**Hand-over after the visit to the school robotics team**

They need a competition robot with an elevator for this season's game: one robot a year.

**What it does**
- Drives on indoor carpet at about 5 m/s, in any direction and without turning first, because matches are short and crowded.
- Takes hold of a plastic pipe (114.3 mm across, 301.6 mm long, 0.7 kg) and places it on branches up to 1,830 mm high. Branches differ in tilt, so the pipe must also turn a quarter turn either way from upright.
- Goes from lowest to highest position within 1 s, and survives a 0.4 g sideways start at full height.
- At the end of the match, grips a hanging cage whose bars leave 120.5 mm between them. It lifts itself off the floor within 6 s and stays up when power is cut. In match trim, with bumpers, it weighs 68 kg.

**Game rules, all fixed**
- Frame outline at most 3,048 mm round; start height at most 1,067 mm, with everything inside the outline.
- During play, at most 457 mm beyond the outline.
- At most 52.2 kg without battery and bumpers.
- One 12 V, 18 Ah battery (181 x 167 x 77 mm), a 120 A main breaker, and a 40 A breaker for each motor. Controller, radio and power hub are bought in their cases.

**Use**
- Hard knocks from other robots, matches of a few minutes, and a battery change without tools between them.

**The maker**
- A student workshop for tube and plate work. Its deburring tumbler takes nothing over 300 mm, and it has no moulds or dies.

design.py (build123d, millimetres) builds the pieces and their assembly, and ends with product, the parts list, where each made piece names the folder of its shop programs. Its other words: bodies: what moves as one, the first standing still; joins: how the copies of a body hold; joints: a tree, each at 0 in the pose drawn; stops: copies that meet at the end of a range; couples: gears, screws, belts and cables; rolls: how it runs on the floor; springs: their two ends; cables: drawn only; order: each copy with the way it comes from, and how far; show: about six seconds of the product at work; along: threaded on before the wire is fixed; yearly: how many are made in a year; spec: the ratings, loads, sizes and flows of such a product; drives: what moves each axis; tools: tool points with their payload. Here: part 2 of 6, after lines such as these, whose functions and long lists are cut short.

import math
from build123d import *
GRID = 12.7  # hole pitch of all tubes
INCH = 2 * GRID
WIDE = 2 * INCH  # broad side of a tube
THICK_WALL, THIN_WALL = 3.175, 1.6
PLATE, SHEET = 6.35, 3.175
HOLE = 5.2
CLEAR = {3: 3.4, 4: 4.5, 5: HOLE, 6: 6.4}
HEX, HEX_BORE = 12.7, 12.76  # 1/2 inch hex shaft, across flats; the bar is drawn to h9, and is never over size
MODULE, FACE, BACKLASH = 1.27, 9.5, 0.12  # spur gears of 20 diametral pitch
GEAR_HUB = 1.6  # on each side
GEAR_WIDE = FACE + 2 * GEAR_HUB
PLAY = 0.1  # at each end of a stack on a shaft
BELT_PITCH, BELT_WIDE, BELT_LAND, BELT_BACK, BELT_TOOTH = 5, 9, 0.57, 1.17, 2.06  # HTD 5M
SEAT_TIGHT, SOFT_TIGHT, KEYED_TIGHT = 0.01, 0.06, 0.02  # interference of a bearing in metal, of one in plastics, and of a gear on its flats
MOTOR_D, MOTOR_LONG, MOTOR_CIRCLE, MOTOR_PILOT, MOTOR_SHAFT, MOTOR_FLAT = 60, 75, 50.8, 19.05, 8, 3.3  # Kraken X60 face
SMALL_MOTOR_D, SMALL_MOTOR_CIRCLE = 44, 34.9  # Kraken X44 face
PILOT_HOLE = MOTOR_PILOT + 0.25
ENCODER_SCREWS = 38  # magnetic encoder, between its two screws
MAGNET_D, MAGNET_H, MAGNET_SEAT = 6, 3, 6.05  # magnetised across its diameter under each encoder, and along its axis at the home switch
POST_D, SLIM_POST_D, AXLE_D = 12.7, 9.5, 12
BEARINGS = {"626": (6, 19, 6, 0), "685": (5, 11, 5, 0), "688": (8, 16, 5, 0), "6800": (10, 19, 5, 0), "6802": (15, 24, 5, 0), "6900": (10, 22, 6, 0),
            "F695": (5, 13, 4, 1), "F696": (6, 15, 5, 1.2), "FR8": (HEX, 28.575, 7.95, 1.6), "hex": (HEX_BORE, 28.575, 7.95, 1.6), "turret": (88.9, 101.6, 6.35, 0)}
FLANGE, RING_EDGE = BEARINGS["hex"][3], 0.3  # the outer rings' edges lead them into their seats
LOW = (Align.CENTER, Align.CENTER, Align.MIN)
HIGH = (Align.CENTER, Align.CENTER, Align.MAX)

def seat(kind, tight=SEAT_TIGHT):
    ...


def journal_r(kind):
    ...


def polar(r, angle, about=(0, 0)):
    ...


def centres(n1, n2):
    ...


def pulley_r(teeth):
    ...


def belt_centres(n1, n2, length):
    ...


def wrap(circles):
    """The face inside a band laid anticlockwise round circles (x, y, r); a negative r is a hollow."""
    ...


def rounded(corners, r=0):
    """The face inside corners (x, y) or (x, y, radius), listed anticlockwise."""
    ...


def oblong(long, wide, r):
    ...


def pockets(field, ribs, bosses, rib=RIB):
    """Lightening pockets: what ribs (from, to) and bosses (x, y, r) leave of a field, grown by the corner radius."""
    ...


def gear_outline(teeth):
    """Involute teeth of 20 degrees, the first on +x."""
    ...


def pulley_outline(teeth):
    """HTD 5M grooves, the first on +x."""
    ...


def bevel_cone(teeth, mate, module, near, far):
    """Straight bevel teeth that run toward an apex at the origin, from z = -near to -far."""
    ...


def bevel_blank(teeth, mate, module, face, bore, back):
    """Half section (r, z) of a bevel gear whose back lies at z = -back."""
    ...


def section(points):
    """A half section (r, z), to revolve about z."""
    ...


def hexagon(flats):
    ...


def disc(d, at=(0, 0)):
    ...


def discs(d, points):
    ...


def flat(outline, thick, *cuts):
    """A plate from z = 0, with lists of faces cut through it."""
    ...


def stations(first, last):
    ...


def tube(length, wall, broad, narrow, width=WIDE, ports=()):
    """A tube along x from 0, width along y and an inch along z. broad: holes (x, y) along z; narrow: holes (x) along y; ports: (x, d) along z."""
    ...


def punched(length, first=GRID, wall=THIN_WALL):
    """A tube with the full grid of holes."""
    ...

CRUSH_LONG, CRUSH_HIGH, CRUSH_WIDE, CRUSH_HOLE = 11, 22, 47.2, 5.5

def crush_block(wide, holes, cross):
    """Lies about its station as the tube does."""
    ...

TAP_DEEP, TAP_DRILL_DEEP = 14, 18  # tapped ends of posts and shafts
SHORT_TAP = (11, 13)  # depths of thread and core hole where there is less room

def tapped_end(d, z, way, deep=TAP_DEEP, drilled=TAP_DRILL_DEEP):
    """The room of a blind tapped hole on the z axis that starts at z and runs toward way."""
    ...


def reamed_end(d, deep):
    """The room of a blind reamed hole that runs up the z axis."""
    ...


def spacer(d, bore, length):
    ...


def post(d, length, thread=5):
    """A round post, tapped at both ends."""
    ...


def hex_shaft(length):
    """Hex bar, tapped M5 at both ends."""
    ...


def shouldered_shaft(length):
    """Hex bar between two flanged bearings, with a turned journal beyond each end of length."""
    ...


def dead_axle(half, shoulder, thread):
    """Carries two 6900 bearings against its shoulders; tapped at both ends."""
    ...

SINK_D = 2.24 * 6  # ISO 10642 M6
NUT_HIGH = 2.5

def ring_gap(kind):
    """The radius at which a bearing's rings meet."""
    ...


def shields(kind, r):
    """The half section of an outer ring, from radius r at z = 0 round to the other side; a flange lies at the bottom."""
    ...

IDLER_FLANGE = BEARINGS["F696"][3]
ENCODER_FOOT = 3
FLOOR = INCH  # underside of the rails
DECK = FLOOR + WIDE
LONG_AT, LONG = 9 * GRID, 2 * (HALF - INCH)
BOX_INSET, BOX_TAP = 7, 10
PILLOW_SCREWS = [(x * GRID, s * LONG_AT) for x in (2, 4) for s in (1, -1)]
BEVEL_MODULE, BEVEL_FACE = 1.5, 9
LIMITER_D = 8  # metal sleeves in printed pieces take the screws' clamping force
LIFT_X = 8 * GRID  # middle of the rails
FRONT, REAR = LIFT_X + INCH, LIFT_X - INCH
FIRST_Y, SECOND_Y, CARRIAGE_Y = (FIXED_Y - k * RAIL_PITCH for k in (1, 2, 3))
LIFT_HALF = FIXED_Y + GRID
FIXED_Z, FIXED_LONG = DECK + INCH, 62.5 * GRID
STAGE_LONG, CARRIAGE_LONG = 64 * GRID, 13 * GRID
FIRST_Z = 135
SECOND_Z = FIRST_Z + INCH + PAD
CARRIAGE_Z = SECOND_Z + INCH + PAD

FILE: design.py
FIXED_TOP, FIRST_TOP, SECOND_TOP, CARRIAGE_TOP = FIXED_Z + FIXED_LONG, FIRST_Z + STAGE_LONG, SECOND_Z + STAGE_LONG, CARRIAGE_Z + CARRIAGE_LONG
REAR_BAR_X, FIXED_BAR_Z, FIRST_BAR_Z = -2.7, 856.3, 919.5
CHEEK_Y = CARRIAGE_Y - GRID - PLATE  # inner face of the carriage's gearbox plates
BLOCK_THICK, BLOCK_BOSS, BLOCK_TAB, BLOCK_TAB_HALF, BLOCK_SINK = 11, 13.2, 27.5, 30, 5.5
ROLLER_X = INCH + BEARINGS["626"][1] / 2 + 0.15  # the tube is extruded to 0.2
# Two side rollers to a block run on the plain strips beside the next rail's corners, over its narrow walls: 240 N each in a 0.4 g strafe at full height
SIDE_ROLLER_X, SIDE_ROLLER = 21.5, (-21, GRID - BEARINGS["685"][1] / 2 - 0.3)  # along the rail, and off the block's back, with room for bars sawn to 0.3
STOP_Z, STAGE_STOP_Z, STOP_D = FIXED_TOP - 11 * GRID, FIRST_TOP - 13 * GRID, 12
LIFT_TYRE, STAGE_TYRE, TYRE_WIDE = 25, 20, 9  # rubber rings on the stops
STROKE = STOP_Z - LIFT_TYRE / 2 - (FIRST_Z + GRID + BLOCK_TAB)
CHAIN_PITCH, SPROCKET_TEETH, CHAIN_LINKS, CHAIN_Y = 6.35, 18, 250, 157  # size 25
CHAIN_HIGH, CHAIN_WIDE, SPROCKET_THICK = 6, 7.9, 2.8
SPROCKET_R = CHAIN_PITCH / 2 / math.sin(math.pi / SPROCKET_TEETH)
CHAIN_APART = (CHAIN_LINKS - SPROCKET_TEETH) / 2 * CHAIN_PITCH
LIFT_SHAFT = (3 * GRID, 108.5)
TOP_SHAFT = (LIFT_SHAFT[0], LIFT_SHAFT[1] + CHAIN_APART)
LIFT_TEETH = (12, 50, 18, 50)
LIFT_MIDDLE = polar(centres(*LIFT_TEETH[2:]), 174, LIFT_SHAFT)
LIFT_MOTOR_ANGLES = (106, 208)
LIFT_MOTORS = [polar(centres(*LIFT_TEETH[:2]), a, LIFT_MIDDLE) for a in LIFT_MOTOR_ANGLES]
LIFT_MOTOR_SCREWS = [[polar(MOTOR_CIRCLE / 2, a + s, p) for s in (90, -90)] for a, p in zip(LIFT_MOTOR_ANGLES, LIFT_MOTORS)]
LIFT_POSTS, LIFT_POST = [(-24, 46), (22, 46)], 2 * (FLANGE + GEAR_WIDE + PLAY)
STRUT_LEAN, STRUT_LONG, STRUT_TOP = 22.8, 50 * GRID, (-9.4, 804.7)
STRUT_Y = LIFT_HALF - INCH
CORD_Y, CARRIAGE_CORD_Y, SHEAVE_OUT, SHEAVE_R = 6 * GRID, 3 * GRID, 26, 18
BAR_FRONT, BAR_BACK = REAR_BAR_X + GRID, REAR_BAR_X - GRID


def on_strut(steps):
    return polar(steps * GRID, 270 - STRUT_LEAN, STRUT_TOP)


def pair(z):
    """The two outer grid holes of a rail at this height."""
    return [(LIFT_X - GRID, z), (LIFT_X + GRID, z)]


def bar_ends(z):
    return [(REAR_BAR_X, z - GRID), (REAR_BAR_X, z + GRID)]


GUSSET_BOLTS = [*pair(FIXED_TOP - 5 * GRID), pair(FIXED_TOP - 9 * GRID)[0]]
STRUT_BOLTS, FOOT_BOLTS = [on_strut(1), on_strut(5)], [on_strut(44), on_strut(47)]
SILL_ENDS, RAIL_FEET = pair(DECK + GRID), pair(FIXED_Z + 1.5 * GRID)


def make_fixed_rail():
    return punched(FIXED_LONG, GRID / 2)


def make_stage_rail():
    return punched(STAGE_LONG)


def make_carriage_side():
    return punched(CARRIAGE_LONG)


def make_wide_bar():
    return punched(2 * LIFT_HALF)


def make_first_rear_bar():
    return punched(2 * (FIRST_Y + GRID))


def make_first_bottom_bar():
    return punched(2 * (FIRST_Y - GRID))


def make_short_bar():
    return punched(2 * (SECOND_Y - GRID))


def make_carriage_bar():
    return punched(2 * CHEEK_Y)


def make_strut():
    return punched(STRUT_LONG)


PLUG_PLAY, PLUG_LEAD = 0.5, 1  # the tube is extruded to 0.2, and each of its walls to 0.15
PLUG = (WIDE - 2 * THIN_WALL - PLUG_PLAY, INCH - 2 * THIN_WALL - PLUG_PLAY, 45)
PLUG_CROSS, PLUG_BORE = (2 * GRID, 3 * GRID), 16
ANCHOR_CROSS = (GRID, *PLUG_CROSS)  # the plugs behind the chain anchors take three screws


def make_tube_plug(bolts=(), cross=PLUG_CROSS):
    """Its end face lies on z = 0; the cross holes look toward +x, and their screws draw it against that wall. bolts: holes through its broad sides."""
    with BuildPart() as plug:
        add(flat(Pos(PLUG_PLAY / 2, 0) * oblong(*PLUG[:2], 2), PLUG[2], disc(PLUG_BORE)))
        chamfer(plug.faces().sort_by(Axis.Z)[-1].outer_wire().edges(), PLUG_LEAD)
        with Locations((GRID, 0), (-GRID, 0)):
            add(revolve(section(tapped_end(5, 0, 1)), Axis.Z, mode=Mode.PRIVATE), mode=Mode.SUBTRACT)
        with BuildSketch(Plane.YZ):
            add(discs(5, [(0, z) for z in cross]))
        extrude(amount=INCH, mode=Mode.SUBTRACT)
        for z in bolts:
            with Locations((0, 0, z)):
                Cylinder(HOLE / 2, INCH, rotation=(90, 0, 0), mode=Mode.SUBTRACT)
    return plug.part


BLOCK_HOLES = [(x, y) for x in (-GRID, GRID) for y in (0, -GRID)]
ROLLER_SLOT, BLOCK_SINK_D, DOWEL_SEAT, DOWEL_LONG = BEARINGS["685"][2] + 0.4, 9, 4.98, 16


def make_guide_block():
    """Its back lies on z = 0, on the rail that carries it; y runs along the rail."""
    (near, far), r = (SIDE_ROLLER_X + s * ROLLER_SLOT / 2 for s in (-1, 1)), ROLLER_SLOT / 2 - 0.1
    half = [(near, -BLOCK_TAB, 0.5), (near, -12, r), (far, -12, r), (far, -BLOCK_TAB, 0.5), (BLOCK_TAB_HALF, -BLOCK_TAB, 1.5), (BLOCK_TAB_HALF, -16, 2.6), (ROLLER_X + 8.5, -4, 8), (ROLLER_X + 8.5, 8.5, 8)]
    with BuildPart() as block:
        add(flat(rounded(half + [(-x, y, r) for x, y, r in half[::-1]]), BLOCK_THICK))
        with Locations((ROLLER_X, 0), (-ROLLER_X, 0)):
            Cylinder(5, BLOCK_BOSS, align=LOW)
            Cylinder(3, BLOCK_BOSS, align=LOW, mode=Mode.SUBTRACT)
        with Locations(*[(*p, BLOCK_THICK) for p in BLOCK_HOLES]):
            CounterBoreHole(HOLE / 2, BLOCK_SINK_D / 2, BLOCK_SINK)
        with Locations(*[Plane((s * BLOCK_TAB_HALF, *SIDE_ROLLER), z_dir=(-s, 0, 0)) for s in (1, -1)]):
            add(revolve(section(reamed_end(DOWEL_SEAT, DOWEL_LONG)), Axis.Z, mode=Mode.PRIVATE), mode=Mode.SUBTRACT)
    return block.part


def make_roller(kind):
    """A bearing that runs on a rail."""
    (bore, _, width, _), r = BEARINGS[kind], ring_gap(kind)
    with BuildPart() as roller:
        revolve(section([(bore / 2, 0), (r, 0), *shields(kind, r), (r, width), (bore / 2, width)]), Axis.Z)
    return roller.part


def make_dowel():
    return flat(disc(5), DOWEL_LONG)


def make_lift_stop():
    return spacer(STOP_D, 5, BLOCK_THICK)


def make_stage_stop():
    return spacer(STOP_D, HOLE, TYRE_WIDE)


def make_tyre(d):
    """Stretched over its stop."""
    return flat(disc(d), TYRE_WIDE, disc(STOP_D - 0.4))


def make_buffer(high):
    """Its stem is pushed into a grid hole."""
    with BuildPart() as buffer:
        revolve(section([(0, -5), (2, -5), (3.1, -THIN_WALL - 0.5), (3.1, -THIN_WALL), (HOLE / 2, -THIN_WALL), (HOLE / 2, 0), (10, 0), (9, high), (0, high)]), Axis.Z)
    return buffer.part


def make_strut_gusset():
    outline = rounded([(-47, 726, 9), (FRONT - 1, 782, 8), (FRONT - 1, 882, 10), (-13, 882, 10)])
    windows = [[(2, 835), (-4, 805), (20, 826), (18, 838)], [(27, 825), (-4, 793), (39, 773), (62, 799), (48, 822)], [(57, 830), (58, 818), (70, 810), (77, 818)],
               [(81, 809), (54, 777), (78, 785)], [(-8, 784), (-24, 751), (26, 770)]]
    spare = [p for k in (4, 6, 7, 8) for p in pair(FIXED_TOP - k * GRID)] + [on_strut(3), (REAR_BAR_X, FIXED_BAR_Z)]
    return flat(outline, PLATE, [rounded(w, 1.5) for w in windows], disc(seat("hex"), TOP_SHAFT), discs(HOLE, GUSSET_BOLTS + STRUT_BOLTS + bar_ends(FIXED_BAR_Z) + pair(FIXED_TOP - 2 * GRID) + spare))


TOP_PLATE_BOLT = (LIFT_X + GRID, FIRST_TOP - 2 * GRID)


def make_stage_plate():
    low, high = FIRST_BAR_Z - INCH - 1, FIRST_TOP - 1
    return flat(rounded([(REAR_BAR_X - GRID, low), (FRONT, low), (FRONT, high), (REAR_BAR_X - GRID, high)], 8), PLATE,
                discs(HOLE, [*bar_ends(FIRST_BAR_Z), (REAR_BAR_X, FIRST_BAR_Z), *pair(FIRST_TOP - GRID), *pair(TOP_PLATE_BOLT[1])]))


def make_lift_plate():
    """The long tube stands behind the lower motor, which therefore slides in and out by a slot, with its pinion on."""
    (high_a, high_b), (low_a, low_b) = LIFT_MOTOR_SCREWS
    outline = wrap([(*SILL_ENDS[1], 10), (*RAIL_FEET[1], 10), (*high_b, 12), (*high_a, 12), (*low_b, 12), (*LIFT_POSTS[0], 9), (*LIFT_POSTS[1], 9)])
    return flat(outline, PLATE, discs(seat("hex"), [LIFT_SHAFT, LIFT_MIDDLE]), disc(PILOT_HOLE, LIFT_MOTORS[0]), discs(HOLE, SILL_ENDS + RAIL_FEET + LIFT_POSTS + sum(LIFT_MOTOR_SCREWS, [])),
                rounded([(-12, 60), (24, 60), (58, 84), (-12, 88)], 4), wrap([(*polar(d, LIFT_MOTOR_ANGLES[1], LIFT_MOTORS[1]), PILOT_HOLE / 2) for d in (0, MOTOR_D)]))


def make_lift_outer_plate():
    return flat(wrap([(*LIFT_MIDDLE, 21), (*LIFT_POSTS[0], 9), (*LIFT_POSTS[1], 9)]), PLATE, disc(seat("hex"), LIFT_MIDDLE), discs(HOLE, LIFT_POSTS))


def make_lift_post():
    return spacer(SLIM_POST_D, HOLE, LIFT_POST)


SHAFT_END = LIFT_HALF + PLATE + FLANGE


# Every sprocket has a bearing on each side of it. With 1260 N on a top sprocket, at 60 A, its stub bends at 85 MPa and sags 0.07
HANGER_Y = 11 * GRID
STUB_IN = HANGER_Y - GRID / 2 - FLANGE
HANGER_SCREWS = [FIXED_BAR_Z, FIXED_BAR_Z + GRID]


def make_top_shaft():
    return hex_shaft(SHAFT_END - STUB_IN + PLAY)


def bearing_block(outline, low, screws, tap, *cuts):
    """About its bearing; the foot lies on y = low, and is tapped at each x of screws."""
    with BuildPart() as block:
        add(flat(outline, GRID, disc(seat("hex")), *cuts))
        with Locations(*[Plane((x, low, GRID / 2), z_dir=(0, 1, 0)) for x in screws]):
            add(revolve(section(tapped_end(5, 0, 1, *tap)), Axis.Z, mode=Mode.PRIVATE), mode=Mode.SUBTRACT)
    return block.part


def make_shaft_hanger():
    """Stands out from the fixed rear bar; x points down. Its front is thin, to let the second stage's rollers by."""
    low, screws = BAR_FRONT - TOP_SHAFT[0], [TOP_SHAFT[1] - z for z in HANGER_SCREWS]
    return bearing_block(wrap([(screws[1] - 5, low + 2, 2), (12, low + 2, 2), (0, -3.3, 20), (screws[1] - 3, low + 14, 4)]), low, screws, SHORT_TAP)


def make_pillow_block():
    """Stands on a long tube."""
    low = DECK - LIFT_SHAFT[1]
    return bearing_block(wrap([(-17, low + 2, 2), (17, low + 2, 2), (0, 0, 19.5)]), low, [x - LIFT_SHAFT[0] for x, y in PILLOW_SCREWS if y > 0], (TAP_DEEP, TAP_DRILL_DEEP))


def make_lift_shaft():
    return hex_shaft(2 * (SHAFT_END + GEAR_WIDE + PLAY))


def make_lift_middle_shaft():
    return shouldered_shaft(2 * GEAR_WIDE + PLAY)


def make_sprocket():
    with BuildPart() as sprocket:
        with BuildSketch():
            Circle(SPROCKET_R + 1.7)
            with PolarLocations(SPROCKET_R + 0.4, SPROCKET_TEETH):
                Circle(2.1, mode=Mode.SUBTRACT)
        extrude(amount=SPROCKET_THICK / 2, both=True)
        Cylinder(11, GEAR_WIDE)
        extrude(hexagon(HEX_BORE), GEAR_WIDE, both=True, mode=Mode.SUBTRACT)
    return sprocket.part


def make_chain():
    """Round sprockets at the origin and at x = CHAIN_APART. The links are drawn as one standing band, closed across the take-up,
    so the bushes that the anchor's and the tensioner's pins go through show as a slot along their travel."""
    first = FIRST_Z + GRID - CHAIN_PITCH - LIFT_SHAFT[1]
    ends = [(0, 0), (CHAIN_APART, 0)]
    with BuildPart() as chain:
        with BuildSketch():
            add(wrap([(*p, SPROCKET_R + CHAIN_HIGH / 2) for p in ends]))
            add(wrap([(*p, SPROCKET_R - CHAIN_HIGH / 2) for p in ends]), mode=Mode.SUBTRACT)
        extrude(amount=CHAIN_WIDE / 2, both=True)
        with Locations(*ends):
            Cylinder(SPROCKET_R + 1.75, SPROCKET_THICK + 0.1, mode=Mode.SUBTRACT)
        with BuildSketch(Plane.XZ):
            with Locations(*[((k + 0.5) * CHAIN_PITCH, 0) for k in range(3, round(CHAIN_APART / CHAIN_PITCH) - 3)]):
                Rectangle(3, 4.4)  # between the rollers
        extrude(amount=2 * SPROCKET_R, both=True, mode=Mode.SUBTRACT)
        with Locations((first, -SPROCKET_R)):
            Box(TENSIONER_UP + STROKE + 2 * CHAIN_PITCH, CHAIN_PIN[0] + 0.2, 2 * CHAIN_WIDE, align=(Align.MIN, Align.CENTER, Align.CENTER), mode=Mode.SUBTRACT)
    return chain.part


# Each chain's lower end is pinned in an anchor on the first stage, its upper end in a tensioner that two screws draw down to the anchor.
# The take-up is over two pitches, so a worn chain can be shortened by a link and drawn tight again
ANCHOR_THICK, ANCHOR_HIGH, TENSIONER_HIGH, TAKE_UP = GRID, INCH - 1, 14, 13.9
ANCHOR_SCREWS = [FIRST_Y - GRID - z for z in ANCHOR_CROSS]
CHAIN_X = LIFT_SHAFT[0] + SPROCKET_R  # the run that lifts
CHAIN_HOLE, CHAIN_PIN, CHAIN_PIN_SEAT, DRAW_AT = 10.2, (2.3, 14), 2.35, 10.5  # the pins are set with retaining compound
ANCHOR_TIP, ANCHOR_END = CHAIN_X - DRAW_AT - 6, FIRST_Y + GRID - 0.6
TENSIONER_UP = (ANCHOR_HIGH + TENSIONER_HIGH) / 2 + TAKE_UP + 2 * NUT_HIGH  # jam nuts lock the screws to both blocks
DRAW_SCREWS = [(CHAIN_X + s * DRAW_AT, CHAIN_Y) for s in (1, -1)]
CHAIN_PINS = [(CHAIN_X, ANCHOR_END, s * CHAIN_PITCH / 2) for s in (1, -1)]


def make_chain_pin():
    return flat(disc(CHAIN_PIN[0]), CHAIN_PIN[1])


def anchor_outline():
    neck = REAR - ANCHOR_THICK
    return rounded([(REAR, 95.5), (REAR, ANCHOR_END), (ANCHOR_TIP, ANCHOR_END), (ANCHOR_TIP, 149), (neck, 135, 6), (neck, 95.5)], 2)


def make_chain_anchor():
    """Drawn in (x, y) on the left side."""
    with BuildPart() as anchor:
        with BuildSketch():
            add(anchor_outline())
            add([disc(CHAIN_HOLE, (CHAIN_X, CHAIN_Y)), *discs(5, DRAW_SCREWS)], mode=Mode.SUBTRACT)
        extrude(amount=ANCHOR_HIGH / 2, both=True)
        with BuildSketch(Plane.YZ):
            add(discs(HOLE, [(y, 0) for y in ANCHOR_SCREWS]))
        extrude(amount=REAR, mode=Mode.SUBTRACT)
        with Locations(*[Plane(p, z_dir=(0, -1, 0)) for p in CHAIN_PINS]):
            add(revolve(section(reamed_end(CHAIN_PIN_SEAT, CHAIN_PIN[1])), Axis.Z, mode=Mode.PRIVATE), mode=Mode.SUBTRACT)
    return anchor.part


def tensioner_outline():
    wide = CHAIN_PIN[1] + 0.2
    return Pos(CHAIN_X, ANCHOR_END - wide / 2) * oblong(2 * (CHAIN_X - ANCHOR_TIP), wide, 2)


def make_chain_tensioner():
    """Drawn as the anchor is."""
    with BuildPart() as block:
        with BuildSketch():
            add(tensioner_outline())
            add([disc(CHAIN_HOLE, (CHAIN_X, CHAIN_Y)), *discs(HOLE, DRAW_SCREWS)], mode=Mode.SUBTRACT)
        extrude(amount=TENSIONER_HIGH / 2, both=True)
        with Locations(*[Plane(p, z_dir=(0, -1, 0)) for p in CHAIN_PINS]):
            Cylinder(CHAIN_PIN_SEAT / 2, INCH, align=LOW, mode=Mode.SUBTRACT)
    return block.part


# A sheave carries 860 N at most, which bends its block's cheeks at 28 MPa. The fork's floor lies closer to the rim than a cord is thick, and keeps it in
SHEAVE_FOOT, SHEAVE_CHEEKS, SHEAVE_FORK, SHEAVE_WIDE = (INCH - 1, 37, 10), (16, SHEAVE_OUT + 8), (9.6, 5), 9
SHEAVE_PIN, SHEAVE_PIN_SEAT, SHEAVE_HUB = 6, 5.98, 14


def make_sheave_block():
    """Its foot lies on z = 0; the sheave turns about y."""
    with BuildPart() as block:
        add(flat(oblong(*SHEAVE_FOOT[:2], 2), SHEAVE_FOOT[2], discs(5, [(0, s * GRID) for s in (1, -1)])))
        Box(SHEAVE_FOOT[0], *SHEAVE_CHEEKS, align=LOW)
        with Locations((0, 0, SHEAVE_FORK[1])):
            Box(WIDE, SHEAVE_FORK[0], WIDE, align=LOW, mode=Mode.SUBTRACT)
        with Locations((0, 0, SHEAVE_OUT)):
            Cylinder(SHEAVE_PIN_SEAT / 2, INCH, rotation=(90, 0, 0), mode=Mode.SUBTRACT)
    return block.part


def make_sheave():
    side = [(SHEAVE_HUB / 2 + 0.03, SHEAVE_WIDE / 2), (SHEAVE_R + 2, SHEAVE_WIDE / 2), (SHEAVE_R + 2, 3.5), (SHEAVE_R - 1.5, 1.2)]
    with BuildPart() as sheave:
        revolve(section(side + [(r, -z) for r, z in side[::-1]]), Axis.Z)
    return sheave.part


def make_sheave_hub():
    with BuildPart() as hub:
        Cylinder(SHEAVE_HUB / 2, SHEAVE_FORK[0] - PLAY)
        Cylinder(SHEAVE_PIN / 2 + 0.01, SHEAVE_FORK[0], mode=Mode.SUBTRACT)
    return hub.part


def make_sheave_pin():
    return flat(disc(SHEAVE_PIN), SHEAVE_CHEEKS[0])


# Each cord ends on an eye screw that lies along it, between two nuts
EYE_OUT, DRAW_EYE, CORD_TAKE_UP = 8, 40, 16
CORD_HOLES = (SHEAVE_OUT - SHEAVE_R, REAR - BAR_FRONT - SHEAVE_OUT - SHEAVE_R)
DRAW_EYE_UP = GRID / 2 + NUT_HIGH + CORD_TAKE_UP


def make_cord_anchor():
    """Its back lies on x = 0, on a rear bar."""
    half = [(CORD_HOLES[1] + 6.5, 7, 3), (16, 7, 4.5), (16, SHEAVE_FOOT[1] / 2, 2), (0, SHEAVE_FOOT[1] / 2, 1)]
    with BuildPart() as anchor:
        add(flat(rounded(half + [(x, -y, r) for x, y, r in half[::-1]]), GRID, discs(HOLE, [(x, 0) for x in CORD_HOLES])))
        with Locations(*[Plane((0, s * GRID, GRID / 2), z_dir=(1, 0, 0)) for s in (1, -1)]):
            add(revolve(section(tapped_end(5, 0, 1, *SHORT_TAP)), Axis.Z, mode=Mode.PRIVATE), mode=Mode.SUBTRACT)
    return anchor.part


PRINT_FLANGE = SHEET + THICK_WALL - THIN_WALL  # under a long rivet
CARRIER_D, CARRIER_OUT, CARRIER_CRANK, SHELF = 18, (REAR - BAR_FRONT) / 2, 28, (-14, -8)
HALF_PAIR = [(s * GRID / 2, 0) for s in (1, -1)]


def make_carrier_bracket(crank=0):
    """Its back lies on x = 0, on a bar; a cable chain's end link hangs in the ring, which stands off along y by crank."""
    with BuildPart() as bracket:
        with BuildSketch(Plane.YZ):
            add(rounded([(-GRID, SHELF[0], 0), (max(GRID, crank + 7), SHELF[0], 0), (max(GRID, crank + 7), 7), (-GRID, 7)], 3))
            add(discs(HOLE, HALF_PAIR), mode=Mode.SUBTRACT)
        extrude(amount=PRINT_FLANGE)
        with BuildSketch(Plane.XY.offset(SHELF[0])):
            with Locations((0, crank)):
                Rectangle(CARRIER_OUT, 14, align=(Align.MIN, Align.CENTER))
            with Locations((CARRIER_OUT, crank)):
                Circle(CARRIER_D / 2 + 2.5)
                Circle(CARRIER_D / 2 + 0.2, mode=Mode.SUBTRACT)
        extrude(amount=SHELF[1] - SHELF[0])
    return bracket.part


HOME_Y, HOME_GAP = -1.5 * GRID, 3  # a magnet on the first stage's bottom bar passes the switch's face, so nothing can land on it


def make_home_sensor():
    """Its foot lies on x = 0, on the sill's rear side."""
    face = MAGNET_H + HOME_GAP
    with BuildPart() as sensor:
        with BuildSketch(Plane.YZ):
            RectangleRounded(INCH, INCH - 1, 2)
            add(discs(HOLE, HALF_PAIR), mode=Mode.SUBTRACT)
        extrude(amount=PRINT_FLANGE)
        with BuildSketch(Plane.XZ):
            Polygon((1, 7), (face + 6, 7), (face + 6, FIRST_Z - DECK + 8), (face, FIRST_Z - DECK + 8), (face, 12), (1, 12), align=None)
        extrude(amount=7, both=True)
    return sensor.part


# ---- What the near rail carries
RADIO, RADIO_AT, TIE_APART = (45, 55, 110), (59.5, 659), 80
RADIO_RIVETS = [pair(FIXED_TOP - k * GRID)[0] for k in (15, 21)]
TIE_WIDE, TIE_THICK = 4.8, 1.3
CAMERA, CAMERA_TILT, CAMERA_Z, CAMERA_OUT = (28, 80, 49), 7, 311, 69
CAMERA_SCREWS = [(-95, -8), (-65, -8)]
EMBLEM_D, EMBLEM_AT = 98, (-87, -41)
CAMERA_RIVETS = [pair(FIXED_TOP - k * GRID)[1] for k in (45, 48)]
CAMERA_PLACE = Pos(LIFT_X, -LIFT_HALF, CAMERA_Z) * Rot(0, -CAMERA_TILT, 0)
BRACKET_WALL = (-25, -19)
LAMP_AT = (-FIRST_Y, FIXED_BAR_Z - GRID)
FOOT_THICK = 6.6


def make_radio_plate():
    x, z = RADIO_AT
    with BuildPart() as plate:
        add(flat(rounded([(x - RADIO[0] / 2, z - 57, 3), (108, z - 57), (108, z + 66), (x - RADIO[0] / 2, z + 66, 3)], 14), PRINT_FLANGE, discs(HOLE, RADIO_RIVETS)))
        with Locations(*[(x, z + s * TIE_APART / 2) for s in (1, -1)]):
            Box(RADIO[0] + 3.4, TIE_WIDE + 0.6, TIE_THICK + 0.2, align=LOW, mode=Mode.SUBTRACT)  # the ties pass behind it
            with Locations((RADIO[0] / 2 + 0.85, 0)):
                Box(1.7, TIE_WIDE + 0.6, 20, mode=Mode.SUBTRACT)
    return plate.part


def make_radio():
    with BuildPart() as case:
        Box(RADIO[0], RADIO[2], RADIO[1], align=LOW)
        chamfer(case.edges(), 1.5)
        with BuildSketch(Plane.XY.offset(RADIO[1])):
            with Locations((5 - RADIO[0] / 2, 0)):
                with GridLocations(0, 6, 1, 5):
                    Circle(1.3)  # status lights
        extrude(amount=-0.6, mode=Mode.SUBTRACT)
        with Locations(*[(x, -RADIO[2] / 2, 44) for x in (-12, 4)]):
            Box(12, 20, 14, mode=Mode.SUBTRACT)  # Ethernet sockets
    return case.part


def make_radio_tie():
    inside = RADIO[1] + PRINT_FLANGE - TIE_THICK - 0.2
    with BuildPart() as tie:
        with BuildSketch():
            with Locations((0, inside / 2)):
                RectangleRounded(RADIO[0] + 2 * TIE_THICK, inside + 2 * TIE_THICK, TIE_THICK)
                Rectangle(RADIO[0], inside, mode=Mode.SUBTRACT)
        extrude(amount=TIE_WIDE / 2, both=True)
        with Locations((RADIO[0] / 2 + 2.5, inside - 16)):
            Box(5, 8, 7.5)
    return tie.part

def make_camera_bracket():
    """Its flange lies on y = 0, on the rail."""
    back, front = BRACKET_WALL
    with BuildPart() as bracket:
        with BuildSketch(Plane.XZ):
            RectangleRounded(-2 * back, 68, 3)
            add(discs(HOLE, [((q := (CAMERA_PLACE.inverse() * Pos(x, -LIFT_HALF, z)).position).X, q.Z) for x, z in CAMERA_RIVETS]), mode=Mode.SUBTRACT)
        extrude(amount=PRINT_FLANGE)
        with BuildSketch(Plane.YZ.offset(back)):
            add(rounded([(-120, -34), (0, -34, 0), (0, 34, 0), (-120, 34, 0)], 6))
            add(discs(CLEAR[4], CAMERA_SCREWS), mode=Mode.SUBTRACT)
        extrude(amount=front - back)
        with BuildSketch(Plane.XY.offset(28)):
            Polygon((back, 0), (back, -120), (front, -120), (-back - 3, -PRINT_FLANGE), (-back - 3, 0), align=None)
        extrude(amount=6)
    return bracket.part


def make_emblem_disc():
    """It also takes the camera's heat."""
    return flat(disc(EMBLEM_D, EMBLEM_AT), PLATE, discs(CLEAR[4], CAMERA_SCREWS))


def make_camera():
    """Its back lies on z = 0."""
    deep, wide, high = CAMERA
    with BuildPart() as case:
        with BuildSketch():
            with Locations((-CAMERA_OUT, 0)):
                RectangleRounded(wide, high, 4)
        extrude(amount=deep)
        with BuildSketch(Plane.XY.offset(deep)):
            with Locations((-CAMERA_OUT, 5)):
                with GridLocations(5.5, 0, 12, 1):
                    Rectangle(2.5, 34)  # fins
                with Locations((0, 4)):
                    Circle(9, mode=Mode.SUBTRACT)
                    Circle(6.5)  # lens
        extrude(amount=-3, mode=Mode.SUBTRACT)
        with BuildSketch(Plane.XY.offset(deep - 3)):
            with Locations((-CAMERA_OUT - 19.25, 9)):
                SlotOverall(19, 6, rotation=90)  # status light
        extrude(amount=3.6)
        with Locations((wide / 2 - 4.5 - CAMERA_OUT, high / 2 - 4.5, deep), (4.5 - wide / 2 - CAMERA_OUT, 4.5 - high / 2, deep)):
            Cylinder(3.3, 1.6, align=LOW)  # heads of the case's screws
        with BuildSketch(Plane.XY.offset(deep - 9)):  # seam of the front shell
            with Locations((-CAMERA_OUT, 0)):
                Rectangle(wide + 2, high + 2)
                RectangleRounded(wide - 1.2, high - 1.2, 3.4, mode=Mode.SUBTRACT)
        extrude(amount=0.8, mode=Mode.SUBTRACT)
        with BuildSketch():
            add(discs(4, CAMERA_SCREWS))
        extrude(amount=BOX_TAP, mode=Mode.SUBTRACT)
    return case.part


def make_signal_lamp():
    with BuildPart() as lamp:
        revolve(section([(2.5, 0), (12, 0), (12, 3.5), (15, 3.5), (15, 12), (14, 12), (14, 38), (10, 44), (0, 45), (0, 12), (2.5, 12)]), Axis.Z)
    return lamp.part


def make_strut_foot():
    """x runs down the strut from its upper bolt; the wedge takes a side panel."""
    span = math.dist(*FOOT_BOLTS)
    with BuildPart() as foot:
        add(flat(rounded([(-15, -GRID), (span + 33, -GRID), (span + 33, GRID), (-15, GRID)], 2), FOOT_THICK, discs(LIMITER_D + 0.3, [(0, 0), (span, 0)])))
        with BuildSketch(Plane.XZ):
            Polygon((span + 9.5, 0), (span + 33, 0), (span + 33, 24), (span + 22, 40), (span + 9.5, 24), align=None)
        extrude(amount=20, both=True)
        with BuildSketch(Plane((span + 15.75, 0, 32), x_dir=(0, 1, 0), z_dir=(-16, 0, 12.5))):
            add(discs(4.2, [(s * 11, 0) for s in (1, -1)]))
        extrude(amount=-9, mode=Mode.SUBTRACT)
    return foot.part


def make_panel_ear():
    """x runs down the strut from its rivets."""
    with BuildPart() as ear:
        add(flat(rounded([(-36, -20), (9, -20), (9, 20), (-36, 20)], 2), PRINT_FLANGE, discs(HOLE, [(0, s * GRID) for s in (1, -1)])))
        with BuildSketch(Plane.XZ):
            add(rounded([(-34, 1, 0), (-8, 1, 0), (-8, 22), (-26, 46), (-34, 40)], 3))
        extrude(amount=20, both=True)
    return ear.part


# ---- Carriage gearboxes and arm
ELBOW, ARM_LEAN = (273, 317), 6.5
ELBOW_TEETH = (12, 60, 18, 60, 18, 70)
WRIST_TEETH, WRIST_PULLEYS, WRIST_BELTS = (12, 40, 18, 44), (16, 28, 32), (270, 570)
ARM_LONG = belt_centres(*WRIST_PULLEYS[1:], WRIST_BELTS[1])
LOW_BELT_APART = belt_centres(*WRIST_PULLEYS[:2], WRIST_BELTS[0])
ELBOW_THIRD = polar(centres(*ELBOW_TEETH[4:]), 178, ELBOW)
ELBOW_SECOND = polar(centres(*ELBOW_TEETH[2:4]), 177, ELBOW_THIRD)
ELBOW_MOTOR = polar(centres(*ELBOW_TEETH[:2]), 231, ELBOW_SECOND)
ELBOW_MOTOR_SCREWS = [polar(MOTOR_CIRCLE / 2, a, ELBOW_MOTOR) for a in (90, -30, -90)]
WRIST_THIRD = polar(LOW_BELT_APART, 254, ELBOW)
WRIST_SECOND = polar(centres(*WRIST_TEETH[2:]), 188, WRIST_THIRD)
WRIST_MOTOR_ANGLE = 168
WRIST_MOTOR = polar(centres(*WRIST_TEETH[:2]), WRIST_MOTOR_ANGLE, WRIST_SECOND)
WRIST_MOTOR_SCREWS = [polar(MOTOR_CIRCLE / 2, WRIST_MOTOR_ANGLE + a, WRIST_MOTOR) for a in (90, -90)]
CHEEK_POSTS = [(226, 269), (235, 204)]
PINION_POSTS = [polar(27, a, ELBOW_THIRD) for a in (80, -80)]  # they carry a bearing outside the elbow's last pinion
CARRIAGE_BOLTS = pair(CARRIAGE_Z + GRID) + pair(CARRIAGE_TOP - GRID)
ELBOW_ENCODER_ANGLE = 222
ELBOW_ENCODER_SCREWS = [polar(25, ELBOW_ENCODER_ANGLE + a, ELBOW) for a in (25, -25)]
PULLEY_RIM, PULLEY_TEETH_WIDE, PULLEY_BOSS = 1.5, BELT_WIDE + 1, 1.6
PULLEY_WIDE = 2 * PULLEY_RIM + PULLEY_TEETH_WIDE
WRIST_STACK = 2 * GEAR_WIDE + PULLEY_WIDE + PULLEY_BOSS
CHEEK_POST = WRIST_STACK + 2 * (FLANGE + PLAY)
LOW_BELT_Y = CHEEK_Y - FLANGE - PLAY - 2 * GEAR_WIDE - PULLEY_WIDE / 2
ARM_BELT_Y = 40
ELBOW_PULLEY_Y = (LOW_BELT_Y - PULLEY_WIDE / 2, ARM_BELT_Y + PULLEY_WIDE / 2)
ARM_Y = CARRIAGE_Y  # middle of the arm's tubes
ARM_OUT = ARM_Y + GRID
ARM_START, ARM_TUBE = WIDE, 10 * GRID
ARM_BOLTS = [(n, ARM_START + k * GRID) for k in (0.5, 3.5) for n in (-GRID, GRID)]  # (forward, along the arm)
WRIST_BOLTS = [(-GRID, ARM_START + 9.5 * GRID), (GRID, ARM_START + 9.5 * GRID), (0, ARM_START + 8.5 * GRID)]
TIE_BOLTS = [(GRID, ARM_START + k * GRID) for k in (5.5, 7.5)]
HUB_HOLES = [polar(25, 30 + 60 * k) for k in range(6)]
CAP_D, CAP_LONG, CAP_RECESS, PIVOT_CAP = 40, 26, (16, 5), 6
MITRE_TEETH, MITRE_MODULE, MITRE_BACK = 24, 2, 33
MITRE_SCREWS = [polar(17.5, 120 * k) for k in range(3)]
WRIST_PULLEY_END = 48
YOKE_HALF, WRIST_AXLE_D = 13, BEARINGS["6802"][0]


def make_cheek_plate():
    low, high = CARRIAGE_Z + 6, CARRIAGE_TOP - 6
    hull = [(REAR + 6, low, 6), (CHEEK_POSTS[1][0] - 2, low + 6, 12), (*WRIST_THIRD, 27), (*ELBOW, 30), (FRONT + 30, high - 4, 10), (REAR + 6, high, 6)]
    third, second, motor, post_at = WRIST_THIRD, WRIST_SECOND, WRIST_MOTOR, CHEEK_POSTS[0]
    ribs = [(post_at, p) for p in (second, third, ELBOW, ELBOW_THIRD, ELBOW_MOTOR_SCREWS[1], (290, 280))] + [(ELBOW, ELBOW_THIRD), (ELBOW_THIRD, ELBOW_SECOND), (ELBOW_THIRD, (217, 360)), (ELBOW_SECOND, CARRIAGE_BOLTS[3]),
            (ELBOW_SECOND, ELBOW_MOTOR), (ELBOW_THIRD, ELBOW_MOTOR_SCREWS[1]), (second, CHEEK_POSTS[1]), (third, CHEEK_POSTS[1]), (motor, CARRIAGE_BOLTS[1]), (motor, ELBOW_MOTOR),
            *[(ELBOW_MOTOR, p) for p in CARRIAGE_BOLTS[::2]]]
    bosses = [(*p, 19) for p in (second, third, ELBOW_SECOND, ELBOW_THIRD)] + [(*ELBOW, 30), (*motor, 31), (*ELBOW_MOTOR, 31)] + [(*p, 8) for p in CHEEK_POSTS + PINION_POSTS] + [(*p, 14) for p in CARRIAGE_BOLTS]
    return flat(wrap(hull), PLATE, pockets(wrap([(x, y, max(r - 8, 0)) for x, y, r in hull]), ribs, bosses, 6), discs(seat("hex"), [second, third, ELBOW, ELBOW_SECOND, ELBOW_THIRD]), discs(PILOT_HOLE, [motor, ELBOW_MOTOR]),
                discs(HOLE, CARRIAGE_BOLTS + CHEEK_POSTS + WRIST_MOTOR_SCREWS + ELBOW_MOTOR_SCREWS), discs(3, ELBOW_ENCODER_SCREWS), discs(5, PINION_POSTS))


def make_inner_plate():
    return flat(wrap([(*WRIST_SECOND, 19), (*CHEEK_POSTS[1], 7), (*WRIST_THIRD, 19), (*CHEEK_POSTS[0], 7)]), PLATE, discs(seat("hex"), [WRIST_SECOND, WRIST_THIRD]), discs(HOLE, CHEEK_POSTS))


def make_cheek_post():
    return post(SLIM_POST_D, CHEEK_POST)


def make_wrist_drive_shaft():
    return shouldered_shaft(WRIST_STACK + PLAY)


CHEEK_END = CHEEK_Y + PLATE + FLANGE
ELBOW_GEAR_Y = ARM_OUT + PLATE
PINION_PLATE_Y = ELBOW_GEAR_Y + FACE + GEAR_HUB + PLAY


def make_elbow_second_shaft():
    return hex_shaft(2 * CHEEK_END + GEAR_WIDE + PLAY)


def make_elbow_third_shaft():
    return hex_shaft(CHEEK_END + PINION_PLATE_Y + PLATE + FLANGE + PLAY)


def make_pinion_plate():
    """With it the last pinion's 1190 N bend the shaft at 45 MPa."""
    return flat(wrap([(*PINION_POSTS[0], 8), (*ELBOW_THIRD, 20), (*PINION_POSTS[1], 8), (ELBOW_THIRD[0] + 1, ELBOW_THIRD[1], 20)]), PLATE, disc(seat("hex"), ELBOW_THIRD), discs(HOLE, PINION_POSTS))


def make_pinion_post():
    return spacer(POST_D, HOLE, PINION_PLATE_Y - CHEEK_Y - PLATE)


def make_elbow_axle():
    return hex_shaft(2 * ELBOW_GEAR_Y + FACE)


def make_shaft_cap():
    r = CAP_D / 2
    with BuildPart() as cap:
        revolve(section([(0, 0), (9, 0), (9, 1), (r - 1, 1), (r, 2), (r, 17), (r - 1, 18), (13, 18), (13, CAP_LONG - 1), (12, CAP_LONG), (0, CAP_LONG)]), Axis.Z)
        with Locations((0, 0, CAP_LONG)):
            CounterBoreHole(HOLE / 2, CAP_RECESS[0] / 2, CAP_RECESS[1])
    return cap.part


def make_pivot_cap():
    with BuildPart() as cap:
        revolve(section([(2.75, 0), (14, 0), (14, PIVOT_CAP - 2), (12, PIVOT_CAP), (2.75, PIVOT_CAP)]), Axis.Z)
    return cap.part


def pulley(teeth, boss=0):
    """Flanged HTD 5M pulley from z = 0; the flanges' slopes print without support."""
    tip = pulley_r(teeth) - BELT_LAND
    with BuildPart() as wheel:
        extrude(pulley_outline(teeth), PULLEY_WIDE, dir=(0, 0, 1))
        for z, way in ((0, 1), (PULLEY_WIDE, -1)):
            revolve(section([(0, z), (tip + 1.3, z), (tip + 1.3, z + way * 0.6), (tip + 0.1, z + way * 1.8), (0, z + way * 1.8)]), Axis.Z)
        if boss:
            Cylinder(9, PULLEY_WIDE + boss, align=LOW)
    return wheel.part


def make_small_pulley():
    with BuildPart() as wheel:
        add(pulley(WRIST_PULLEYS[0], PULLEY_BOSS))
        extrude(hexagon(HEX_BORE + 0.15), 2 * PULLEY_WIDE, dir=(0, 0, 1), mode=Mode.SUBTRACT)
    return wheel.part


def make_elbow_pulley():
    wide, r = ELBOW_PULLEY_Y[1] - ELBOW_PULLEY_Y[0], seat("hex", SOFT_TIGHT) / 2
    with BuildPart() as wheel:
        with Locations((0, 0, 0), (0, 0, wide - PULLEY_WIDE)):
            add(pulley(WRIST_PULLEYS[1]))
        with Locations((0, 0, PULLEY_WIDE)):
            Cylinder(pulley_r(WRIST_PULLEYS[1]) - BELT_LAND + 1.3, wide - 2 * PULLEY_WIDE, align=LOW)
        Cylinder(r, wide, align=LOW, mode=Mode.SUBTRACT)
    return wheel.part


def make_elbow_spacer():
    half = ELBOW_PULLEY_Y[0] - FLANGE
    with BuildPart() as sleeve:
        revolve(section([(0, -half), (9.5, -half), (15.5, 6 - half), (15.5, half - 6), (9.5, half), (0, half)]), Axis.Z)
        extrude(hexagon(HEX_BORE + 0.15), half, both=True, mode=Mode.SUBTRACT)
    return sleeve.part


BORE_ENCODER = CHEEK_Y - ELBOW_PULLEY_Y[1] - FLANGE


def make_elbow_encoder():
    ears = [polar(25, a) for a in (25, -25)]
    with BuildPart() as case:
        add(flat(wrap([(0, 0, 20), (*ears[1], 4.5), (*ears[0], 4.5)]), ENCODER_FOOT, discs(CLEAR[3], ears)))
        Cylinder(20, BORE_ENCODER - 1, align=LOW)
        Cylinder(9.55, BORE_ENCODER, align=LOW, mode=Mode.SUBTRACT)
    return case.part


def make_elbow_encoder_hub():
    return flat(disc(19), BORE_ENCODER, hexagon(HEX_BORE))


def make_elbow_gear():
    return flat(gear_outline(ELBOW_TEETH[5]), FACE, hexagon(HEX_BORE), discs(HOLE, HUB_HOLES))


def make_arm_plate():
    (a, b, c, d), top = ARM_BOLTS, HUB_HOLES[1]
    hull = [(*HUB_HOLES[4], 8), (*HUB_HOLES[5], 8), (*HUB_HOLES[0], 8), (*d, 6), (*c, 6), (*HUB_HOLES[2], 8), (*HUB_HOLES[3], 8)]
    ribs = [(a, b), (a, d), (b, c), (a, top), (b, top), (a, HUB_HOLES[2]), (b, HUB_HOLES[0]), (top, HUB_HOLES[0]), (top, HUB_HOLES[2])]
    field = rounded([(*HUB_HOLES[0], 0), (d[0] - 0.5, d[1], 0), (c[0] + 0.5, c[1], 0), (*HUB_HOLES[2], 0)])
    slots = [wrap([(*polar(19, 60 * k + a), 2.3) for a in (-16, 16)]) for k in range(6)]
    return flat(wrap(hull), PLATE, pockets(field, ribs, [(*p, 5) for p in ARM_BOLTS + HUB_HOLES] + [(0, 0, 27)], 3.5), slots, hexagon(HEX_BORE + 0.1), discs(HOLE, ARM_BOLTS), discs(5, HUB_HOLES))


def make_arm_tube():
    return punched(ARM_TUBE, GRID / 2)


WRIST_ENCODER_HOLES = [(0, ARM_LONG + s * ENCODER_SCREWS / 2) for s in (1, -1)]


def make_wrist_plate():
    """The lip under the bearing takes the mitre gears' thrust and the wrist's side loads."""
    low = WRIST_BOLTS[2][1] - 6
    with BuildPart() as plate:
        add(flat(rounded([(-INCH, low, 4), (INCH, low, 4), (INCH, ARM_LONG + 8, 16), (0, ARM_LONG + 31, 14), (-INCH, ARM_LONG + 8, 16)]), PLATE, disc(21.5, (0, ARM_LONG)), discs(HOLE, WRIST_BOLTS), discs(3, WRIST_ENCODER_HOLES),
                 [rounded([(s * 7, 180), (s * 20, 180), (s * 20, 199)][::s], 2) for s in (1, -1)]))
        with Locations((0, ARM_LONG, PLATE)):
            Cylinder(seat("6802") / 2, BEARINGS["6802"][2], align=HIGH, mode=Mode.SUBTRACT)
    return plate.part


def make_arm_tie():
    return post(POST_D, 2 * (ARM_Y - GRID))


def make_tie_clamp():
    """Spreads the tie's screws over the thin tube."""
    return flat(wrap([(0, 0, 6.5), (INCH, 0, 6.5)]), PLATE, discs(HOLE, [(0, 0), (INCH, 0)]))


def make_mitre_gear():
    """The cone's apex is the origin; a 6802 bearing sits in its back."""
    outside, width = seat("6802"), BEARINGS["6802"][2]
    with BuildPart() as gear:
        add(bevel_cone(MITRE_TEETH, MITRE_TEETH, MITRE_MODULE, 12, 34))
        revolve(section(bevel_blank(MITRE_TEETH, MITRE_TEETH, MITRE_MODULE, BEVEL_FACE, 10.5, 26.3)), Axis.Z, mode=Mode.INTERSECT)
        revolve(section([(10.5, -26), (21.5, -26), (21.5, -MITRE_BACK), (outside / 2, -MITRE_BACK), (outside / 2, width - MITRE_BACK), (10.5, width - MITRE_BACK)]), Axis.Z)
        with BuildSketch(Plane.XY.offset(-MITRE_BACK)):
            add(discs(4, MITRE_SCREWS))
        extrude(amount=7, mode=Mode.SUBTRACT)
    return gear.part


def make_wrist_pulley():
    """Its outer face lies on z = 0."""
    wide, start = WRIST_PULLEY_END - MITRE_BACK, WRIST_PULLEY_END - ARM_BELT_Y - PULLEY_WIDE / 2
    with BuildPart() as wheel:
        with Locations((0, 0, start)):
            add(pulley(WRIST_PULLEYS[2]))
        Cylinder(29, start + 0.6, align=LOW)
        Cylinder(21, wide, align=LOW)
        with BuildSketch():
            add([disc(seat("6802", SOFT_TIGHT)), *discs(CLEAR[4], MITRE_SCREWS)])
        extrude(amount=wide, mode=Mode.SUBTRACT)
    return wheel.part


WRIST_AXLE_END = CHEEK_Y + BEARINGS["6802"][2] + PLAY / 2  # the left end, whose washer keeps the bearing on


def make_wrist_axle():
    r, half, end = WRIST_AXLE_D / 2 - 0.01, ELBOW_GEAR_Y - 0.5, WRIST_AXLE_END  # it slides through its bearings and the yoke
    floor = MAGNET_H - 1 - half  # of the magnet's seat
    with BuildPart() as axle:
        revolve(section([(0, floor), (MAGNET_SEAT / 2, floor), (MAGNET_SEAT / 2, -half), (r - 0.5, -half), (r, 0.5 - half), (r, end - 0.5), (r - 0.5, end), (0, end)]), Axis.Z)
        revolve(section(tapped_end(5, end, -1)), Axis.Z, mode=Mode.SUBTRACT)
    return axle.part


def make_wrist_spacer(length):
    return spacer(18, WRIST_AXLE_D + PLAY, length)


# ---- Gripper: x runs out along the roll axis from the wrist's centre, z along the pipe
PITCHED, ROLLED = 22.5, -3
BACK_X, FORE_X, GRIP_HALF, BASE_HALF, END_BLOCK = MITRE_BACK, 58, 78, 38, 18
GRIP_TEETH, GRIP_PULLEYS = (12, 28, 40), (16, 24)  # pinion, idler and jackshaft's gear, the first two
GRIP_BELTS, ROLLER_SPLAY = {-1: 320, 1: 355}, {-1: 22, 1: 17.5}  # the left roller reaches further
JACK = (107, (centres(GRIP_TEETH[0], GRIP_TEETH[2]) + centres(*GRIP_TEETH[:2]) + centres(*GRIP_TEETH[1:])) / 2)
GRIP_MOTOR = (JACK[0], JACK[1] - centres(GRIP_TEETH[0], GRIP_TEETH[2]))
GRIP_IDLER = (JACK[0], GRIP_MOTOR[1] - centres(*GRIP_TEETH[:2]))
GRIP_MOTOR_SCREWS = [polar(SMALL_MOTOR_CIRCLE / 2, a, GRIP_MOTOR) for a in (0, 180)]
GRIP_BELT_APART = {s: belt_centres(*GRIP_PULLEYS, length) for s, length in GRIP_BELTS.items()}
JACKS = {s: (JACK[0], s * JACK[1]) for s in GRIP_BELTS}
ROLLERS = {s: polar(GRIP_BELT_APART[s], s * ROLLER_SPLAY[s], JACKS[s]) for s in GRIP_BELTS}
PIPE, PIPE_X, PIPE_Z = (114.3, 101.6, 301.6), 204, -10
ROLLER_TUBE_D, ROLLER_END = 31.75, GRIP_HALF - PULLEY_BOSS
GRIP_WHEEL, GRIP_WHEEL_Z = (76.2, 25.4), 35.5
ROLLER_PLUG, ROLLER_SCREW, ROLLER_PILOT, ROLLER_HOLE = 14, (2.9, 9.5), 2.4, 3.1  # two screws lock each pulley's plug in the tube
GRIP_WHEEL_BORE = 31  # stretched over the tube
END_SCREWS = [((BACK_X + PLATE + FORE_X) / 2, s * 14) for s in (-1, 1)]
BASE_BOLTS = [(s * 28, t * (GRIP_HALF - END_BLOCK / 2)) for s in (1, -1) for t in (1, -1)]
OUTRIGGER = 44  # from the lower plate to the outrigger plate, which carries a spare drive pulley
STUB_END = FORE_X + PLATE - 0.5
YOKE_D, YOKE_TAP, CLIP_GROOVE, STUB_R = 32, (8, 11), (14.3, 1.1), journal_r("6802")  # a set screw in the yoke's back holds the axle
YOKE_STUB = [(YOKE_D / 2, YOKE_HALF), (8.8, YOKE_HALF), (8.8, MITRE_BACK - 5), (STUB_R, MITRE_BACK - 5), (STUB_R, STUB_END - 0.5), (STUB_R - 0.5, STUB_END)]


def make_wrist_yoke():
    """About z, which is the roll axis; the wrist axle passes along y."""
    with BuildPart() as yoke:
        revolve(section([(0, -YOKE_HALF), (YOKE_D / 2 - 1, -YOKE_HALF), (YOKE_D / 2, 1 - YOKE_HALF), *YOKE_STUB, (0, STUB_END)]), Axis.Z)
        extrude(Pos(0, 0, MITRE_BACK) * (disc(YOKE_D) - disc(CLIP_GROOVE[0])), CLIP_GROOVE[1], dir=(0, 0, 1), mode=Mode.SUBTRACT)
        with Locations((0, 0, STUB_END)):
            Hole(MAGNET_SEAT / 2, MAGNET_H - 1)
        Box(2 * YOKE_D, 2 * YOKE_HALF, 4 * STUB_END, mode=Mode.INTERSECT)
        Cylinder(WRIST_AXLE_D / 2, 2 * YOKE_D, rotation=(90, 0, 0), mode=Mode.SUBTRACT)
        Cylinder(2, YOKE_HALF, align=HIGH, mode=Mode.SUBTRACT)
    return yoke.part


def make_circlip():
    return flat(disc(19, (-0.7, 0)), 1, disc(CLIP_GROOVE[0]), rounded([(5, -1), (12, -1), (12, 1), (5, 1)]))


def base_plate(*cuts):
    """Drawn in (y, z)."""
    return flat(oblong(2 * BASE_HALF, 2 * GRIP_HALF, 2), PLATE, discs(HOLE, BASE_BOLTS),
                [rounded([(-28, s * 28), (28, s * 28), (28, s * 52), (-28, s * 52)][::s], 5) for s in (1, -1)], *cuts)


def make_gripper_back_plate():
    return base_plate(disc(22), discs(CLEAR[4], MITRE_SCREWS))


ROLL_ENCODER_HOLES = [(0, s * ENCODER_SCREWS / 2) for s in (1, -1)]


def make_gripper_fore_plate():
    with BuildPart() as plate:
        add(base_plate(disc(21.5), discs(3, ROLL_ENCODER_HOLES)))
        with Locations((0, 0, PLATE)):
            Cylinder(seat("6802") / 2, BEARINGS["6802"][2], align=HIGH, mode=Mode.SUBTRACT)
    return plate.part


def make_end_block():
    """Stands on z = 0, on the back plate; its face toward the gripper plate looks toward +y."""
    high = FORE_X - BACK_X - PLATE
    with BuildPart() as block:
        Box(2 * BASE_HALF, END_BLOCK, high, align=LOW)
        with Locations(*[(y, 0) for y, z in BASE_BOLTS if z > 0]):
            Hole(HOLE / 2)
        with Locations(*[Plane((y, 0, high / 2), z_dir=(0, 1, 0)) for _, y in END_SCREWS]):
            Cylinder(2.5, END_BLOCK, mode=Mode.SUBTRACT)
    return block.part


def mirrored(p):
    return p[0], -p[1], *p[2:]


def gripper_plate(*cuts):
    right, left = [[(*ROLLERS[s], 16), (*JACKS[s], 21), (BACK_X + 6, s * (BASE_HALF - 6), 6)] for s in (-1, 1)]
    return flat(wrap([*left, *right[::-1], (PIPE_X, 0, -PIPE[0] / 2 - 0.05)]), PLATE, discs(seat("hex", SOFT_TIGHT), JACKS.values()), discs(HOLE, [*ROLLERS.values(), *END_SCREWS]), *cuts)


def make_gripper_top_plate():
    """The idler's bolt is sunk, to clear the motor."""
    with BuildPart() as plate:
        add(gripper_plate(disc(PILOT_HOLE, GRIP_MOTOR), discs(HOLE, GRIP_MOTOR_SCREWS)))
        with Locations(Plane((*GRIP_IDLER, 0), z_dir=(0, 0, -1))):
            CounterSinkHole(CLEAR[6] / 2, SINK_D / 2, counter_sink_angle=90)
    return plate.part


def make_gripper_bottom_plate():
    return gripper_plate()


def make_outrigger_plate():
    return flat(wrap([(*JACKS[-1], 19), (*END_SCREWS[0], 9)]), PLATE, disc(seat("hex", SOFT_TIGHT), JACKS[-1]), disc(HOLE, END_SCREWS[0]))


def make_outrigger_post():
    return spacer(SLIM_POST_D, HOLE, OUTRIGGER)


JACK_END = GRIP_HALF + PLATE + FLANGE


def make_jackshaft():
    return hex_shaft(2 * JACK_END + GEAR_WIDE + PLAY)


def make_long_jackshaft():
    return hex_shaft(2 * JACK_END + GEAR_WIDE + PLAY + OUTRIGGER + PLATE)


GRIP_IDLER_POST = FLANGE + GEAR_HUB - IDLER_FLANGE


def make_gripper_idler_spacer():
    return spacer(9, CLEAR[6], GRIP_IDLER_POST)


def make_roller_pulley():
    """Its outer face lies on z = 0; its plug slides into the roller's tube."""
    plug, end, r, width = ROLLER_TUBE_D / 2 - THIN_WALL - 0.15, PULLEY_WIDE + ROLLER_PLUG, seat("6900", SOFT_TIGHT) / 2, BEARINGS["6900"][2]
    with BuildPart() as wheel:
        add(pulley(GRIP_PULLEYS[1]))
        revolve(section([(0, 0), (plug, 0), (plug, end - 1), (plug - 1, end), (0, end)]), Axis.Z)
        revolve(section([(0, 0), (r, 0), (r, width), (9.8, width), (7, width + 3), (7, end), (0, end)]), Axis.Z, mode=Mode.SUBTRACT)
        with Locations((0, 0, end - ROLLER_PLUG / 2)):
            Cylinder(ROLLER_PILOT / 2, ROLLER_TUBE_D, rotation=(90, 0, 0), mode=Mode.SUBTRACT)
    return wheel.part


def make_roller_tube():
    length = 2 * (ROLLER_END - PULLEY_WIDE)
    with BuildPart() as barrel:
        add(flat(disc(ROLLER_TUBE_D), length, disc(ROLLER_TUBE_D - 2 * THIN_WALL)))
        with Locations((0, 0, ROLLER_PLUG / 2), (0, 0, length - ROLLER_PLUG / 2)):
            Cylinder(ROLLER_HOLE / 2, 2 * ROLLER_TUBE_D, rotation=(90, 0, 0), mode=Mode.SUBTRACT)
    return barrel.part


def make_roller_axle():
    return dead_axle(GRIP_HALF, ROLLER_END - BEARINGS["6900"][2], 5)


def make_compliant_wheel():
    r = GRIP_WHEEL[0] / 2
    with BuildPart() as wheel:
        with BuildSketch():
            Circle(r)
            Circle(GRIP_WHEEL_BORE / 2, mode=Mode.SUBTRACT)
            add([wrap([(*polar(23, 36 * k), 2.2), (*polar(r - 8.5, 36 * k + 22), 4)]) for k in range(10)], mode=Mode.SUBTRACT)  # between the swept spokes
        extrude(amount=GRIP_WHEEL[1] / 2, both=True)
    return wheel.part


def make_pipe():
    return flat(disc(PIPE[0]), PIPE[2], disc(PIPE[1]))


# ---- Climber
POST_X, POST_Y, POST_LONG = -18 * GRID, LONG_AT + INCH, 24 * GRID
POST_FEET = [(POST_X + k * GRID, z) for k in (-1, 0, 1) for z in (FLOOR + GRID, DECK - GRID)]  # a climb puts 1250 N on the worst of the six
CLIMB_PIVOT, BOOM_SLOPE, BOOM_TAIL, BOOM_LONG = (-455, 289), 18.2, 32, 298
# The booms hinge on the rear posts and lie on a bar between the gussets, where the robot's weight keeps them in a climb.
# Unloaded, the winch first lays the arm on the booms' tie and then stands the booms up, which brings the whole climber inside the frame for the start.
# When it pays out, elastics draw the booms down and then raise the arm
CLIMB_RANGE, BOOM_RANGE, BOOM_PLAY, BOOM_PIN, BOOM_PIN_HOLE = 90, 70, 0.3, 10, 10.1
BOOM_Y = POST_Y - INCH - PLATE - BOOM_PLAY
HINGE_STEP, REST_STEP, ROD_STEP, GUIDE_STEP = 242, 160, -22, 16  # along the boom, forward of the pivot
BOOM_HINGE = polar(HINGE_STEP, -BOOM_SLOPE, CLIMB_PIVOT)
BOOM_REST = polar(GRID + POST_D / 2, 270 - BOOM_SLOPE, polar(REST_STEP, -BOOM_SLOPE, CLIMB_PIVOT))
BOOM_STOP = polar(GRID + STOP_D / 2, 90 - BOOM_SLOPE - BOOM_RANGE, polar(60, 180 - BOOM_SLOPE - BOOM_RANGE, BOOM_HINGE))
CROSS_D, COLLAR_D, COLLAR_WIDE = 15, 25, 12
CLIMB_LEAN, CLIMB_BELOW, CLIMB_ABOVE = 5.6, 13 * GRID, 22 * GRID
BOOM_TIE_D = 16  # the tie is the arm's end stop, and the winch stalls against it
TIE_STEP = (GRID + BOOM_TIE_D / 2) / math.sin(math.radians(90 + BOOM_SLOPE - CLIMB_LEAN - CLIMB_RANGE))
CLIMB_BOLTS = [(0, -2 * GRID), (0, -8 * GRID)]
BUSH_D, BUSH_FLANGE_D, BUSH_FLANGE = 21, 28, 9
BUSH_SEAT, BUSH_BORE = BUSH_D - SOFT_TIGHT, CROSS_D + 0.2
ELASTIC_Z, ROD_LONG = 16 * GRID, 100
CORE_THICK, HOOK_GAP = 12.7, 7
# Folded, the hooks span 110, and pass the 120.5 between two bars of the cage
HOOK_PIVOT, HOOK_TAIL, HOOK_TIP, HOOK_FOLD, HOOK_PIN = (-88, 28), (20, 200), (71, 72), 55, 9.5  # tail and tip: (distance, angle)
LUG_SCREWS, ROPE_EYE, ROPE_HOLE = (GRID, 3 * GRID), (30, CLIMB_ABOVE - 2 * GRID), 8  # down from the arm's head; (forward, along the arm)
WINCH_BAR_X, WINCH_BLOCK_Y, REDUCER_LONG, WINCH_RATIO = -14 * GRID, (-3 * GRID, 2 * GRID), 45, 100
WINCH = (POST_X + INCH + MOTOR_D / 2 + 1, 110)
DRUM_Y = WINCH_BLOCK_Y[1] - GRID / 2 - 0.25  # the drum's end; its barrel is centred on the rope
DRUM_D, DRUM_FLANGE_D, DRUM_FLANGE, DRUM_HUB, DRUM_LONG, DRUM_BARREL = INCH, 54, 3, 18, 48.7, (DRUM_Y - 10.5, DRUM_Y + 10.5)
SOLENOID, SOLENOID_ANGLE = (20, MOTOR_D / 2 + 24), 180  # it lifts the ratchet's sprung pawl while it is fed
ROPE_D, KNOT_HOLE, KNOT_AT = 4, 4.5, (15.2, 0)  # the rope passes through the far flange and is knotted behind it
WINCH_SCREWS = [polar(MOTOR_CIRCLE / 2, a) for a in (30, 150)]


def make_rear_post():
    """x runs up; y points forward."""
    with BuildPart() as bar:
        add(tube(POST_LONG, THIN_WALL, [(z - FLOOR, x - POST_X) for x, z in (*POST_FEET, *FOOT_BOLTS)], stations(GRID, POST_LONG - GRID)))
        with Locations((BOOM_HINGE[1] - FLOOR, BOOM_HINGE[0] - POST_X)):
            Cylinder(BOOM_PIN_HOLE / 2, WIDE, mode=Mode.SUBTRACT)
    return bar.part


def make_post_crush_block():
    """For either of the strut's two bolts."""
    return crush_block(CRUSH_WIDE, [(0, x - POST_X) for x, z in FOOT_BOLTS], CRUSH_HOLE + 0.2)


def make_boom_gusset():
    return flat(wrap([(*BOOM_HINGE, 14), (*BOOM_STOP, 9), (*FOOT_BOLTS[0], 10), (*BOOM_REST, 11)]), PLATE, discs(5, [*FOOT_BOLTS, BOOM_STOP]), disc(CLEAR[6], BOOM_REST), disc(BOOM_PIN_HOLE, BOOM_HINGE))
